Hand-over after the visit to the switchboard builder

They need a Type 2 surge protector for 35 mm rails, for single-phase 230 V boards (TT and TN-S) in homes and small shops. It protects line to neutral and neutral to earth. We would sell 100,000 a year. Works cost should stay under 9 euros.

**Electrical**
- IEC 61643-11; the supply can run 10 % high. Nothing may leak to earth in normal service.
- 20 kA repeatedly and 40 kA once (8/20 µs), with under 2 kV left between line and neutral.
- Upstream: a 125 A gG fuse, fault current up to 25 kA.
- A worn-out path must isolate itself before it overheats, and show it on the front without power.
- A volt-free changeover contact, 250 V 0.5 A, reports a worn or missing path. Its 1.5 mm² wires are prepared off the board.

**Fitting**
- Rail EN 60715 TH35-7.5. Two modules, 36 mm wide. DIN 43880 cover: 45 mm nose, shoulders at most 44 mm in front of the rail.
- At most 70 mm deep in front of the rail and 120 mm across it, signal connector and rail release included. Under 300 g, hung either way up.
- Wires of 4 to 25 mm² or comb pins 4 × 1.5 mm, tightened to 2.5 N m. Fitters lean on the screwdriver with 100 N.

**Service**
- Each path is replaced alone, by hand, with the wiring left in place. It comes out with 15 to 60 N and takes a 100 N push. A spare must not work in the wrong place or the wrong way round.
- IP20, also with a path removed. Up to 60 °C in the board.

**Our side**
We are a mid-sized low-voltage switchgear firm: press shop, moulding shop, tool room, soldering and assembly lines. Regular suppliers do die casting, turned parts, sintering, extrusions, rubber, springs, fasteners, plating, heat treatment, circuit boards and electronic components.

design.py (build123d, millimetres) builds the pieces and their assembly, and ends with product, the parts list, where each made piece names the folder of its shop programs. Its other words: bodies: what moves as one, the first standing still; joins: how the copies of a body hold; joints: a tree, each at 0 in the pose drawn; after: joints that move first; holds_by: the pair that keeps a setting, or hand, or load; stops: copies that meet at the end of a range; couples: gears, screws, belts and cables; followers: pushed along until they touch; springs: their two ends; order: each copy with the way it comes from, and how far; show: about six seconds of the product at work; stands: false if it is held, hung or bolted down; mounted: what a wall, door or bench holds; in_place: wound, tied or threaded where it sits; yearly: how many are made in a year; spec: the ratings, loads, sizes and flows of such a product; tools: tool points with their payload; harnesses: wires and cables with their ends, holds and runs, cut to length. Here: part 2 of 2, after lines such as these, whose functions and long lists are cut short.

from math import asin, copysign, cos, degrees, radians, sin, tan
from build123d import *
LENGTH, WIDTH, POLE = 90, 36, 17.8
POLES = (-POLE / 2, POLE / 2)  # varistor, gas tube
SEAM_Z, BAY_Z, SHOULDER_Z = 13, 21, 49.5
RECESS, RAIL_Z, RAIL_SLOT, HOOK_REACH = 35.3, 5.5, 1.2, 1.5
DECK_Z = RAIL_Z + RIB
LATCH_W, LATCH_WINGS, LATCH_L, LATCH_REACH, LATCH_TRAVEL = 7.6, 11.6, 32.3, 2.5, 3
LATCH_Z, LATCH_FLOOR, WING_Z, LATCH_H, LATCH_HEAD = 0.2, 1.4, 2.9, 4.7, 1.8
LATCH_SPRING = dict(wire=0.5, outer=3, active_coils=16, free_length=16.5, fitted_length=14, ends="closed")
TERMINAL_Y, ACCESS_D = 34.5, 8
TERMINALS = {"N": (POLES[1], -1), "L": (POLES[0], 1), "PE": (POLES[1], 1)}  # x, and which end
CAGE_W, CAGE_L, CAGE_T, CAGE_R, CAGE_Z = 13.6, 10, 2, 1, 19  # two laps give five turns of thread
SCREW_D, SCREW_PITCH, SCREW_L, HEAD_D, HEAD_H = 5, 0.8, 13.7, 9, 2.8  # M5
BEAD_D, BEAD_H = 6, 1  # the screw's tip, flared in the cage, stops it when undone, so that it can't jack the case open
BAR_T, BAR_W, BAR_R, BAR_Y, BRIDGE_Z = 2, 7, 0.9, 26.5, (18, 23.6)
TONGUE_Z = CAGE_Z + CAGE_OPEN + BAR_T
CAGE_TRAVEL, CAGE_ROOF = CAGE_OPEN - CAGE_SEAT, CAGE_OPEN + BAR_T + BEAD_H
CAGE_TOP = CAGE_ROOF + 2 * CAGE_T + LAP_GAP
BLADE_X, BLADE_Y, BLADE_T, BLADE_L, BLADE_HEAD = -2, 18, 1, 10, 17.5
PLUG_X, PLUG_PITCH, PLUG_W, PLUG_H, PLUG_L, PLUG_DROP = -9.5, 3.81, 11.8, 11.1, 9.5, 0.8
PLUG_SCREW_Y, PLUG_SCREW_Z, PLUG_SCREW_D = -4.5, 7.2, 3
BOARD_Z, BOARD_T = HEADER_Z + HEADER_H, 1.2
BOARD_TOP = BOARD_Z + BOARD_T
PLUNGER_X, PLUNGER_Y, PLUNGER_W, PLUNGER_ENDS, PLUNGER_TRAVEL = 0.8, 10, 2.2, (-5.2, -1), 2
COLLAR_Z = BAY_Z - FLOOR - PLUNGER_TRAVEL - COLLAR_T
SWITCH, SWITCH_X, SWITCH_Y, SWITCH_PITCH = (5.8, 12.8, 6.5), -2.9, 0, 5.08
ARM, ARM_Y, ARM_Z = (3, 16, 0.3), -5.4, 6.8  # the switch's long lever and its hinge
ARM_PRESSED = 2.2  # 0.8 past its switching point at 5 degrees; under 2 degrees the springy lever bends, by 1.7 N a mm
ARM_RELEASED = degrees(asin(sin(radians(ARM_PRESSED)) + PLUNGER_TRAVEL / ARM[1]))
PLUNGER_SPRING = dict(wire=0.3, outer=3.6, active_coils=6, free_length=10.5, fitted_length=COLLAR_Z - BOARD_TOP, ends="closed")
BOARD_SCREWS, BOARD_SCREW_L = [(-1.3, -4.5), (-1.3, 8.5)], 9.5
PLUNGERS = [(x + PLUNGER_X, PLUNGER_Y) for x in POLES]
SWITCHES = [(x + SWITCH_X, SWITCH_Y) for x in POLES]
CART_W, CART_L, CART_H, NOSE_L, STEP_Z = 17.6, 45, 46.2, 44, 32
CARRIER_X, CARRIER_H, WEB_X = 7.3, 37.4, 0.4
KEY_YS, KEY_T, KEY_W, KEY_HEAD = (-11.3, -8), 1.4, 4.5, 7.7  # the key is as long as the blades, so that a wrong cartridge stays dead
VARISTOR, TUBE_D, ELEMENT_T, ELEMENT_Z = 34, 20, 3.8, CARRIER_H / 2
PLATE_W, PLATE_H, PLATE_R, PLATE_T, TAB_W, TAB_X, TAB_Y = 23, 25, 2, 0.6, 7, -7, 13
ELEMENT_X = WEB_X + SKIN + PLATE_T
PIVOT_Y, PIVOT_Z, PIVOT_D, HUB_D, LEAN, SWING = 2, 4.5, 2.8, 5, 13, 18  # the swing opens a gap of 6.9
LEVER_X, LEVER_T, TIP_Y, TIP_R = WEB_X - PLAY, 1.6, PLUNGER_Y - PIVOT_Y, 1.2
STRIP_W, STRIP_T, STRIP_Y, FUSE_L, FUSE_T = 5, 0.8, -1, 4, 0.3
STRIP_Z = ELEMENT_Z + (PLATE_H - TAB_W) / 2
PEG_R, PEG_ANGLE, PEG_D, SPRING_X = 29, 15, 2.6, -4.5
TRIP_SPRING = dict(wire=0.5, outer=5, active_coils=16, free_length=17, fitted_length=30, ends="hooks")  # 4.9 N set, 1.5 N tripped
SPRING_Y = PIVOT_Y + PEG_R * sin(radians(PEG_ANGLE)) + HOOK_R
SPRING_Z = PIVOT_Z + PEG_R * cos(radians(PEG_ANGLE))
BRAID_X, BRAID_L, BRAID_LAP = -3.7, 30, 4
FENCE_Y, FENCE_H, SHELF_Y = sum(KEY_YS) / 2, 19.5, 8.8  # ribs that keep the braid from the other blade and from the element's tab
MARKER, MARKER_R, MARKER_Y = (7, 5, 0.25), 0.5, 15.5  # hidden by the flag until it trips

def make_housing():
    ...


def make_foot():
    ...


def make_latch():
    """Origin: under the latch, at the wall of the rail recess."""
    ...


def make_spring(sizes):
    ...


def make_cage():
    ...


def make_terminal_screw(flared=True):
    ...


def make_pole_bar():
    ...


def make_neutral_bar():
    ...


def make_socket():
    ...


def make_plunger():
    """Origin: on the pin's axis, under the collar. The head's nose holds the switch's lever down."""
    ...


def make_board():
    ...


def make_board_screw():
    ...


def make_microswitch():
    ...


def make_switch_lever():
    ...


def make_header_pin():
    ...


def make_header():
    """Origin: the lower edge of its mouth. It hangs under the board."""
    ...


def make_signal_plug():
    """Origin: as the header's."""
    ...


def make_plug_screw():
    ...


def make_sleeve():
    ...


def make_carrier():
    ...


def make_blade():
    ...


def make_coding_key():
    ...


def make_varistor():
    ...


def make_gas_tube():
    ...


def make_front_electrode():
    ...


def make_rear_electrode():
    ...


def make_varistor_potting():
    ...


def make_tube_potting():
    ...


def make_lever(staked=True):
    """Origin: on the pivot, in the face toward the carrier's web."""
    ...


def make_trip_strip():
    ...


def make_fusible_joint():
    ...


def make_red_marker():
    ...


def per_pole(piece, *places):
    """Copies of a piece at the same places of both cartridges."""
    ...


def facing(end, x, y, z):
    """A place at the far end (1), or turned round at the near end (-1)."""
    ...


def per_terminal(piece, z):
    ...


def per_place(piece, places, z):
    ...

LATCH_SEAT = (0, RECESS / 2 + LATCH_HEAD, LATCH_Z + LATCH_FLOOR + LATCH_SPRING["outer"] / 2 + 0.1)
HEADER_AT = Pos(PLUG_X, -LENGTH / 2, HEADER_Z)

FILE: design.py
if __name__ == "__main__":
    assembly = Compound(children=[
        Pos() * make_housing(),  # Housing-1
        Pos() * make_foot(),  # Foot-1
        Pos(0, RECESS / 2, LATCH_Z) * make_latch(),  # Rail latch-1
        Location(LATCH_SEAT, (-90, 0, 0)) * make_spring(LATCH_SPRING),  # Latch spring-1
        *per_terminal(make_cage(), CAGE_Z),  # Terminal cage
        *per_terminal(make_terminal_screw(), TONGUE_Z),  # Terminal screw
        Pos(POLES[1], -BAR_Y, DECK_Z) * make_neutral_bar(),  # Neutral bar-1
        *per_pole(make_pole_bar(), Pos(0, BAR_Y, DECK_Z - BAY_Z)),  # Pole bar
        *per_pole(make_socket(), *[facing(end, BLADE_X, BLADE_Y, DECK_Z - BAY_Z) for end in (-1, 1)]),  # Socket contact
        *per_place(make_plunger(), PLUNGERS, COLLAR_Z),  # Plunger
        *per_place(make_spring(PLUNGER_SPRING), PLUNGERS, BOARD_TOP),  # Plunger spring
        Pos(0, 0, BOARD_Z) * make_board(),  # Signal board-1
        *[Location((x, y, BOARD_Z), (180, 0, 0)) * make_board_screw() for x, y in BOARD_SCREWS],  # Board screw
        *per_place(make_microswitch(), SWITCHES, BOARD_TOP),  # Microswitch
        *per_place(Pos(0, ARM_Y, ARM_Z) * Rot(ARM_PRESSED) * make_switch_lever(), SWITCHES, BOARD_TOP),  # Microswitch lever
        HEADER_AT * make_header(),  # Signal header-1
        *[HEADER_AT * Pos(k * PLUG_PITCH) * make_header_pin() for k in (-1, 0, 1)],  # Header pin
        HEADER_AT * make_signal_plug(),  # Signal plug-1
        *[HEADER_AT * Pos(k * PLUG_PITCH, PLUG_SCREW_Y, PLUG_SCREW_Z) * make_plug_screw() for k in (-1, 0, 1)],  # Plug screw
        *per_pole(make_sleeve()),  # Sleeve
        *per_pole(make_carrier()),  # Carrier
        *per_pole(make_blade(), Pos(0, -BLADE_Y), Pos(0, BLADE_Y)),  # Plug contact
        *[Pos(x, y, BAY_Z) * make_coding_key() for x, y in zip(POLES, KEY_YS)],  # Coding key
        Pos(POLES[0] + ELEMENT_X, 0, BAY_Z + ELEMENT_Z) * make_varistor(),  # Varistor-1
        Pos(POLES[1] + ELEMENT_X, 0, BAY_Z + ELEMENT_Z) * make_gas_tube(),  # Gas discharge tube-1
        *per_pole(make_front_electrode()),  # Front electrode
        *per_pole(make_rear_electrode()),  # Rear electrode
        Pos(POLES[0], 0, BAY_Z) * make_varistor_potting(),  # Varistor potting-1
        Pos(POLES[1], 0, BAY_Z) * make_tube_potting(),  # Tube potting-1
        *per_pole(make_lever(), Pos(LEVER_X, PIVOT_Y, PIVOT_Z)),  # Flag lever
        *per_pole(make_trip_strip(), Pos(0, 0, STRIP_Z)),  # Trip strip
        *per_pole(make_fusible_joint(), Pos(TAB_X, TAB_Y, STRIP_Z)),  # Fusible joint
        *per_pole(make_spring(TRIP_SPRING), Location((SPRING_X, SPRING_Y, SPRING_Z), (90, 0, 90))),  # Trip spring
        *per_pole(make_red_marker(), Pos(0, MARKER_Y, CARRIER_H - 0.05)),  # Red marker
    ])


def made(folder, material, finish, **more):
    return {"folder": folder, "material": material, "finish": finish, **more}


def put(copies, way, travel):
    return {"put": copies, "from": way, "travel": travel}


def slide(name, at, axis, travel, **more):
    return {"name": name, "type": "slide", "on": "base", "moves": name, "at": at, "axis": axis, "range": [0, travel], **more}


def stop(joint, at, *between):
    return {"joint": joint, "at": at, "between": between}


GREY = "#d3d1dc plastic"
UP, DOWN, LEFT, RIGHT = [0, 0, 1], [0, 0, -1], [-1, 0, 0], [1, 0, 0]
MICROSWITCH = "subminiature microswitch with 16 mm lever, 13 x 6, 1 A 250 V, PCB"
HEADER = "pluggable terminal header 3.81, 3 poles, angled, reversed, 250 V 8 A"
PLUG = "pluggable terminal plug 3.81, 3 poles, 250 V 8 A"
HEADER_PINS = [f"Header pin-{n}" for n in (1, 2, 3)]
PLUG_PARTS = ["Signal plug-1", *[f"Plug screw-{n}" for n in (1, 2, 3)]]
PULL_OUT, UNPLUG = 45, 15

product = {
    "name": "DIN rail Type 2 surge protector, 1+NPE",
    "yearly": 100000,
    "pieces": {
        "Housing": made("housing", "PA6 V0", GREY),
        "Foot": made("foot", "PA6 V0", GREY),
        "Rail latch": made("rail_latch", "acetal (POM)", GREY),
        "Latch spring": made("latch_spring", "stainless steel 304", "stainless steel"),
        "Terminal cage": made("terminal_cage", "steel DC01", "zinc steel", threads=[
            {"male": False, "d": SCREW_D, "pitch": SCREW_PITCH, "from": [0, 0, CAGE_ROOF], "to": [0, 0, CAGE_TOP]}]),
        "Terminal screw": made("terminal_screw", "cold-heading steel C10C", "zinc steel", set=True, threads=[
            {"male": True, "d": SCREW_D, "pitch": SCREW_PITCH, "from": [0, 0, BEAD_H], "to": [0, 0, SCREW_L - 1.5 * SCREW_PITCH]}]),
        "Neutral bar": made("neutral_bar", "brass C260", "tin"),
        "Pole bar": made("pole_bar", "brass C260", "tin"),
        "Socket contact": made("socket_contact", "phosphor bronze", "tin", flexible=True),
        "Plunger": made("plunger", "PBT-GF30 V0", "white plastic"),
        "Plunger spring": made("plunger_spring", "stainless steel 304", "stainless steel"),
        "Signal board": made("signal_board", "FR4", "green"),
        "Board screw": {"bought": f"TAPPING 2.2x{BOARD_SCREW_L}"},
        "Microswitch": {"bought": MICROSWITCH, "material": "pbt", "finish": "black plastic", "grams": 0.5},
        "Microswitch lever": {"bought": MICROSWITCH, "material": "stainless steel 301", "finish": "stainless steel", "grams": 0.1},
        "Signal header": {"bought": HEADER, "material": "PA6 V0", "finish": "#2f6a32 plastic", "grams": 0.6},
        "Header pin": {"bought": HEADER, "material": "brass", "finish": "tin", "grams": 0.07},
        "Signal plug": {"bought": PLUG, "material": "PA6 V0", "finish": "#56a055 plastic", "grams": 2},
        "Plug screw": {"bought": PLUG, "material": "steel", "finish": "zinc steel", "grams": 0.1},
        "Sleeve": made("sleeve", "PA6 V0", GREY),
        "Carrier": made("carrier", "PA6-GF30 V0", "black plastic"),
        "Plug contact": made("plug_contact", "brass C260", "tin"),
        "Coding key": made("coding_key", "PA6 V0", "black plastic"),
        "Varistor": {"bought": "metal oxide varistor disc 34 x 34, silvered, 275 V, 40 kA", "material": "ceramic ZnO varistor", "finish": "dark grey", "grams": 24},
        "Gas discharge tube": {"bought": "gas discharge tube, disc 20 across, 255 V, 40 kA", "material": "ceramic Al2O3", "finish": "white", "grams": 5},
        "Front electrode": made("front_electrode", "copper ETP", "tin"),
        "Rear electrode": made("rear_electrode", "copper ETP", "tin"),
        "Varistor potting": made("varistor_potting", "cast epoxy", "white plastic"),
        "Tube potting": made("tube_potting", "cast epoxy", "white plastic"),
        "Flag lever": made("flag_lever", "PA6-GF30 V0", "#14482a plastic", set=True),
        "Trip strip": made("trip_strip", "copper ETP", "tin"),
        "Fusible joint": {"bought": "solder preform Bi58Sn42, 138 C, 4 x 5 x 0.3", "material": "tin", "finish": "tin", "grams": 0.05},
        "Trip spring": made("trip_spring", "stainless steel 304", "stainless steel"),
        "Red marker": made("red_marker", "polyester film", "red plastic"),
    },
    "bodies": {"base": [], "latch": ["Rail latch-1"], "plug": PLUG_PARTS},
    "joins": [["Foot-1", "Housing-1", "snap"], ["Rail latch-1", "Foot-1", "snap"], ["Signal plug-1", "Signal header-1", "snap"],
              *[[pin, "Signal board-1", "solder"] for pin in HEADER_PINS]],
    "joints": [slide("latch", LATCH_SEAT, [0, 1, 0], LATCH_TRAVEL),
               slide("plug", HEADER_AT.position, [0, -1, 0], UNPLUG, comes_out=True, holds_by=["Signal plug-1", "Signal header-1"])],
    "stops": [stop("latch", at, "Rail latch-1", "Foot-1") for at in (0, LATCH_TRAVEL)] + [stop("plug", 0, "Signal plug-1", "Signal header-1")],
    "springs": [{"copy": "Latch spring-1", "from": ["latch", LATCH_SEAT], "to": ["base", Vector(LATCH_SEAT) + (0, LATCH_SPRING["fitted_length"], 0)]}],
    "couples": [], "followers": [], "harnesses": [], "order": [],
    "show": [{"move": {"N screw": 2880, "latch": LATCH_TRAVEL}, "seconds": 2}, {"move": {"latch": 0}, "seconds": 0.5},
             {"move": {"trip 1": SWING}, "seconds": 1}, {"move": {"cartridge 1": PULL_OUT}, "seconds": 2.5}],
    "stands": False, "mounted": ["Foot-1"],
    "spec": {"mates": [["Foot-1", "DIN foot"], *[[f"Terminal cage-{n}", "comb terminal"] for n in (1, 2, 3)]],
             "loads": [{"joint": "N screw", "newton_metres": 2.5}, {"on": "Terminal screw-1", "newtons": 100, "way": DOWN},
                       {"on": "Sleeve-1", "newtons": 100, "way": DOWN}],
             "swap": {"pull": UP, "grip": "Sleeve-1", "live": False, "tools": False},
             # ka is the greatest 8/20 us surge, not a fault current, which a 125 A gG fuse upstream clears
             "volts": 275, "hz": 50, "ka": 40, "watts_lost": 0.2, "ip": 20, "size": [WIDTH, None, BAY_Z + CART_H]},
}

# Terminals: the screw bears on the tongue and lifts the cage; the sockets' tails are resistance welded to the bare bars, above their loops
for n, (name, bar, sockets) in enumerate([("N", "Neutral bar-1", (1, 3)), ("L", "Pole bar-1", (2,)), ("PE", "Pole bar-2", (4,))], 1):
    x, end = TERMINALS[name]
    cage, screw, at = f"Terminal cage-{n}", f"Terminal screw-{n}", [x, end * TERMINAL_Y, TONGUE_Z]
    sockets = [f"Socket contact-{k}" for k in sockets]
    product["bodies"] |= {f"{name} cage": [cage], f"{name} screw": [screw]}
    product["joins"] += [[socket, bar, "weld"] for socket in sockets]
    product["joints"] += [
        {"name": f"{name} screw", "type": "hinge", "on": "base", "moves": f"{name} screw", "at": at, "axis": DOWN, "range": [0, 360 * CAGE_TRAVEL / SCREW_PITCH]},
        slide(f"{name} cage", at, UP, CAGE_TRAVEL)]
    product["couples"] += [{"follows": f"{name} cage", "drive": f"{name} screw", "ratio": SCREW_PITCH / 360, "between": [cage, screw]}]
    product["stops"] += [stop(f"{name} cage", 0, cage, screw), stop(f"{name} cage", CAGE_TRAVEL, cage, bar)]
    product["order"] += [{"group": f"{name} clamp", "steps": [{"put": [cage]}, put([screw], UP, 15)]},
                         {"group": name, "steps": [{"put": [bar]}, put(sockets, [0, -end, 0], 15), put([f"@{name} clamp"], [0, end, 0], 15)]}]

# Base: loaded from below, then shut by the foot
product["order"] += [
    {"group": "board", "steps": [{"put": ["Signal board-1"]}, put(["Signal header-1", *HEADER_PINS], DOWN, 10),
                                 *[put([f"Microswitch-{n}", f"Microswitch lever-{n}"], UP, 10) for n in (1, 2)]]},
    {"group": "latch", "steps": [{"put": ["Rail latch-1"]}, put(["Latch spring-1"], UP, 10)]},
    {"put": ["Housing-1"]},
    *[put([f"@{name}"], DOWN, 45) for name in TERMINALS],
    put(["Plunger-1", "Plunger-2"], DOWN, 20), put(["Plunger spring-1", "Plunger spring-2"], DOWN, 20),
    put(["@board"], DOWN, 20), put(["Board screw-1", "Board screw-2"], DOWN, 15), put(["Foot-1"], DOWN, 25),
    {"put": ["@latch"], "path": [[0, -LATCH_L - 0.5, 0], [0, 0, -10]]},
    put(PLUG_PARTS, [0, -1, 0], UNPLUG),
]

# Cartridges: the fusible joint, soldered with the lever's tip held flush with the carrier, holds the lever until the element's heat melts it
for n, (x, element, potting) in enumerate(zip(POLES, ("Varistor-1", "Gas discharge tube-1"), ("Varistor potting-1", "Tube potting-1")), 1):
    sleeve, carrier, key, front, rear, lever, strip, fuse, spring, marker, plunger, switch, arm = (f"{piece}-{n}" for piece in (
        "Sleeve", "Carrier", "Coding key", "Front electrode", "Rear electrode", "Flag lever", "Trip strip", "Fusible joint", "Trip spring",
        "Red marker", "Plunger", "Microswitch", "Microswitch lever"))
    near, far = f"Plug contact-{2 * n - 1}", f"Plug contact-{2 * n}"
    cartridge, trip, feeler, contact = f"cartridge {n}", f"trip {n}", f"plunger {n}", f"switch {n}"
    hook, stem = Vector(x + SPRING_X, SPRING_Y, BAY_Z + SPRING_Z), PLUNGERS[n - 1]
    product["bodies"] |= {cartridge: [sleeve, carrier, key, near, far, element, potting, front, rear, fuse, spring, marker],
                          trip: [lever, strip], feeler: [plunger], contact: [arm]}
    product["joins"] += [
        [front, element, "solder"], [rear, element, "solder"], [rear, near, "solder"], [fuse, front, "solder"], [switch, "Signal board-1", "solder"],
        [potting, carrier, "glue"], [potting, element, "glue"], [marker, carrier, "glue"], [lever, strip, "stake"], [sleeve, carrier, "snap"]]
    product["joints"] += [
        slide(cartridge, [x, 0, BAY_Z], UP, PULL_OUT, comes_out=True, holds_by=[f"Socket contact-{2 * n}", far]),
        {"name": trip, "type": "hinge", "on": cartridge, "moves": trip, "at": [x, PIVOT_Y, BAY_Z + PIVOT_Z], "axis": RIGHT, "range": [0, SWING], "holds_by": "load"},
        slide(feeler, [*stem, BAY_Z], UP, PLUNGER_TRAVEL),
        {"name": contact, "type": "hinge", "on": "base", "moves": contact, "at": [x + SWITCH_X, SWITCH_Y + ARM_Y, BOARD_TOP + ARM_Z], "axis": RIGHT,
         "range": [0, ARM_RELEASED - ARM_PRESSED]}]
    product["stops"] += [stop(cartridge, 0, carrier, "Housing-1"), stop(trip, 0, strip, fuse), stop(trip, SWING, lever, carrier),
                         stop(feeler, PLUNGER_TRAVEL, plunger, "Housing-1")]
    product["followers"] += [{"joint": feeler, "between": [plunger, lever], "toward": 1}, {"joint": contact, "between": [arm, plunger], "toward": 1}]
    product["springs"] += [{"copy": spring, "from": [trip, hook], "to": [cartridge, hook - (0, TRIP_SPRING["fitted_length"], 0)]},
                           {"copy": f"Plunger spring-{n}", "from": ["base", [*stem, BOARD_TOP]], "to": [feeler, [*stem, COLLAR_Z]]}]
    tail = [x + LEVER_X - LEVER_T - STRIP_T, STRIP_Y + BRAID_LAP / 2, BAY_Z + STRIP_Z - STRIP_W / 2]
    head = [x + BRAID_X, BLADE_Y - BLADE_T / 2, BAY_Z + BLADE_HEAD - BRAID_LAP / 2]
    product["harnesses"] += [{
        "name": f"Braid {n}", "after": strip,  # its flattened ends are lap welded on the faces of strip and blade before these meet any plastic
        "ends": {"strip": {"on": strip, "by": "weld", "at": tail, "out": [-0.3, 0, -1]},
                 "blade": {"on": far, "by": "weld", "at": head, "out": [0, -0.8, -1]}},
        "runs": [["strip", BRAID_L, [x + BRAID_X, SHELF_Y, BAY_Z + 11], "blade"]],
        "wires": [[("L", "PE")[n - 1], "strip.1", "blade.1", "4 mm2 flex orange", 0.001]]}]  # the most that leaks; it carries the surges too
    product["order"] += [
        {"group": f"element {n}", "steps": [{"put": [front]}, put([element], RIGHT, 10), put([rear], RIGHT, 20)]},
        {"group": trip, "steps": [{"put": [strip, far]}, put([lever], RIGHT, 10)]},
        {"group": cartridge, "steps": [
            {"put": [carrier]}, put([f"@element {n}"], RIGHT, 20), {"put": [potting], "in_place": "poured"}, put([near, key], LEFT, 15),
            put([marker], UP, 5), put([f"@{trip}"], LEFT, 15), put([fuse], LEFT, 10), put([spring], LEFT, 10), put([sleeve], UP, 50)]},
        put([f"@{cartridge}"], UP, PULL_OUT)]
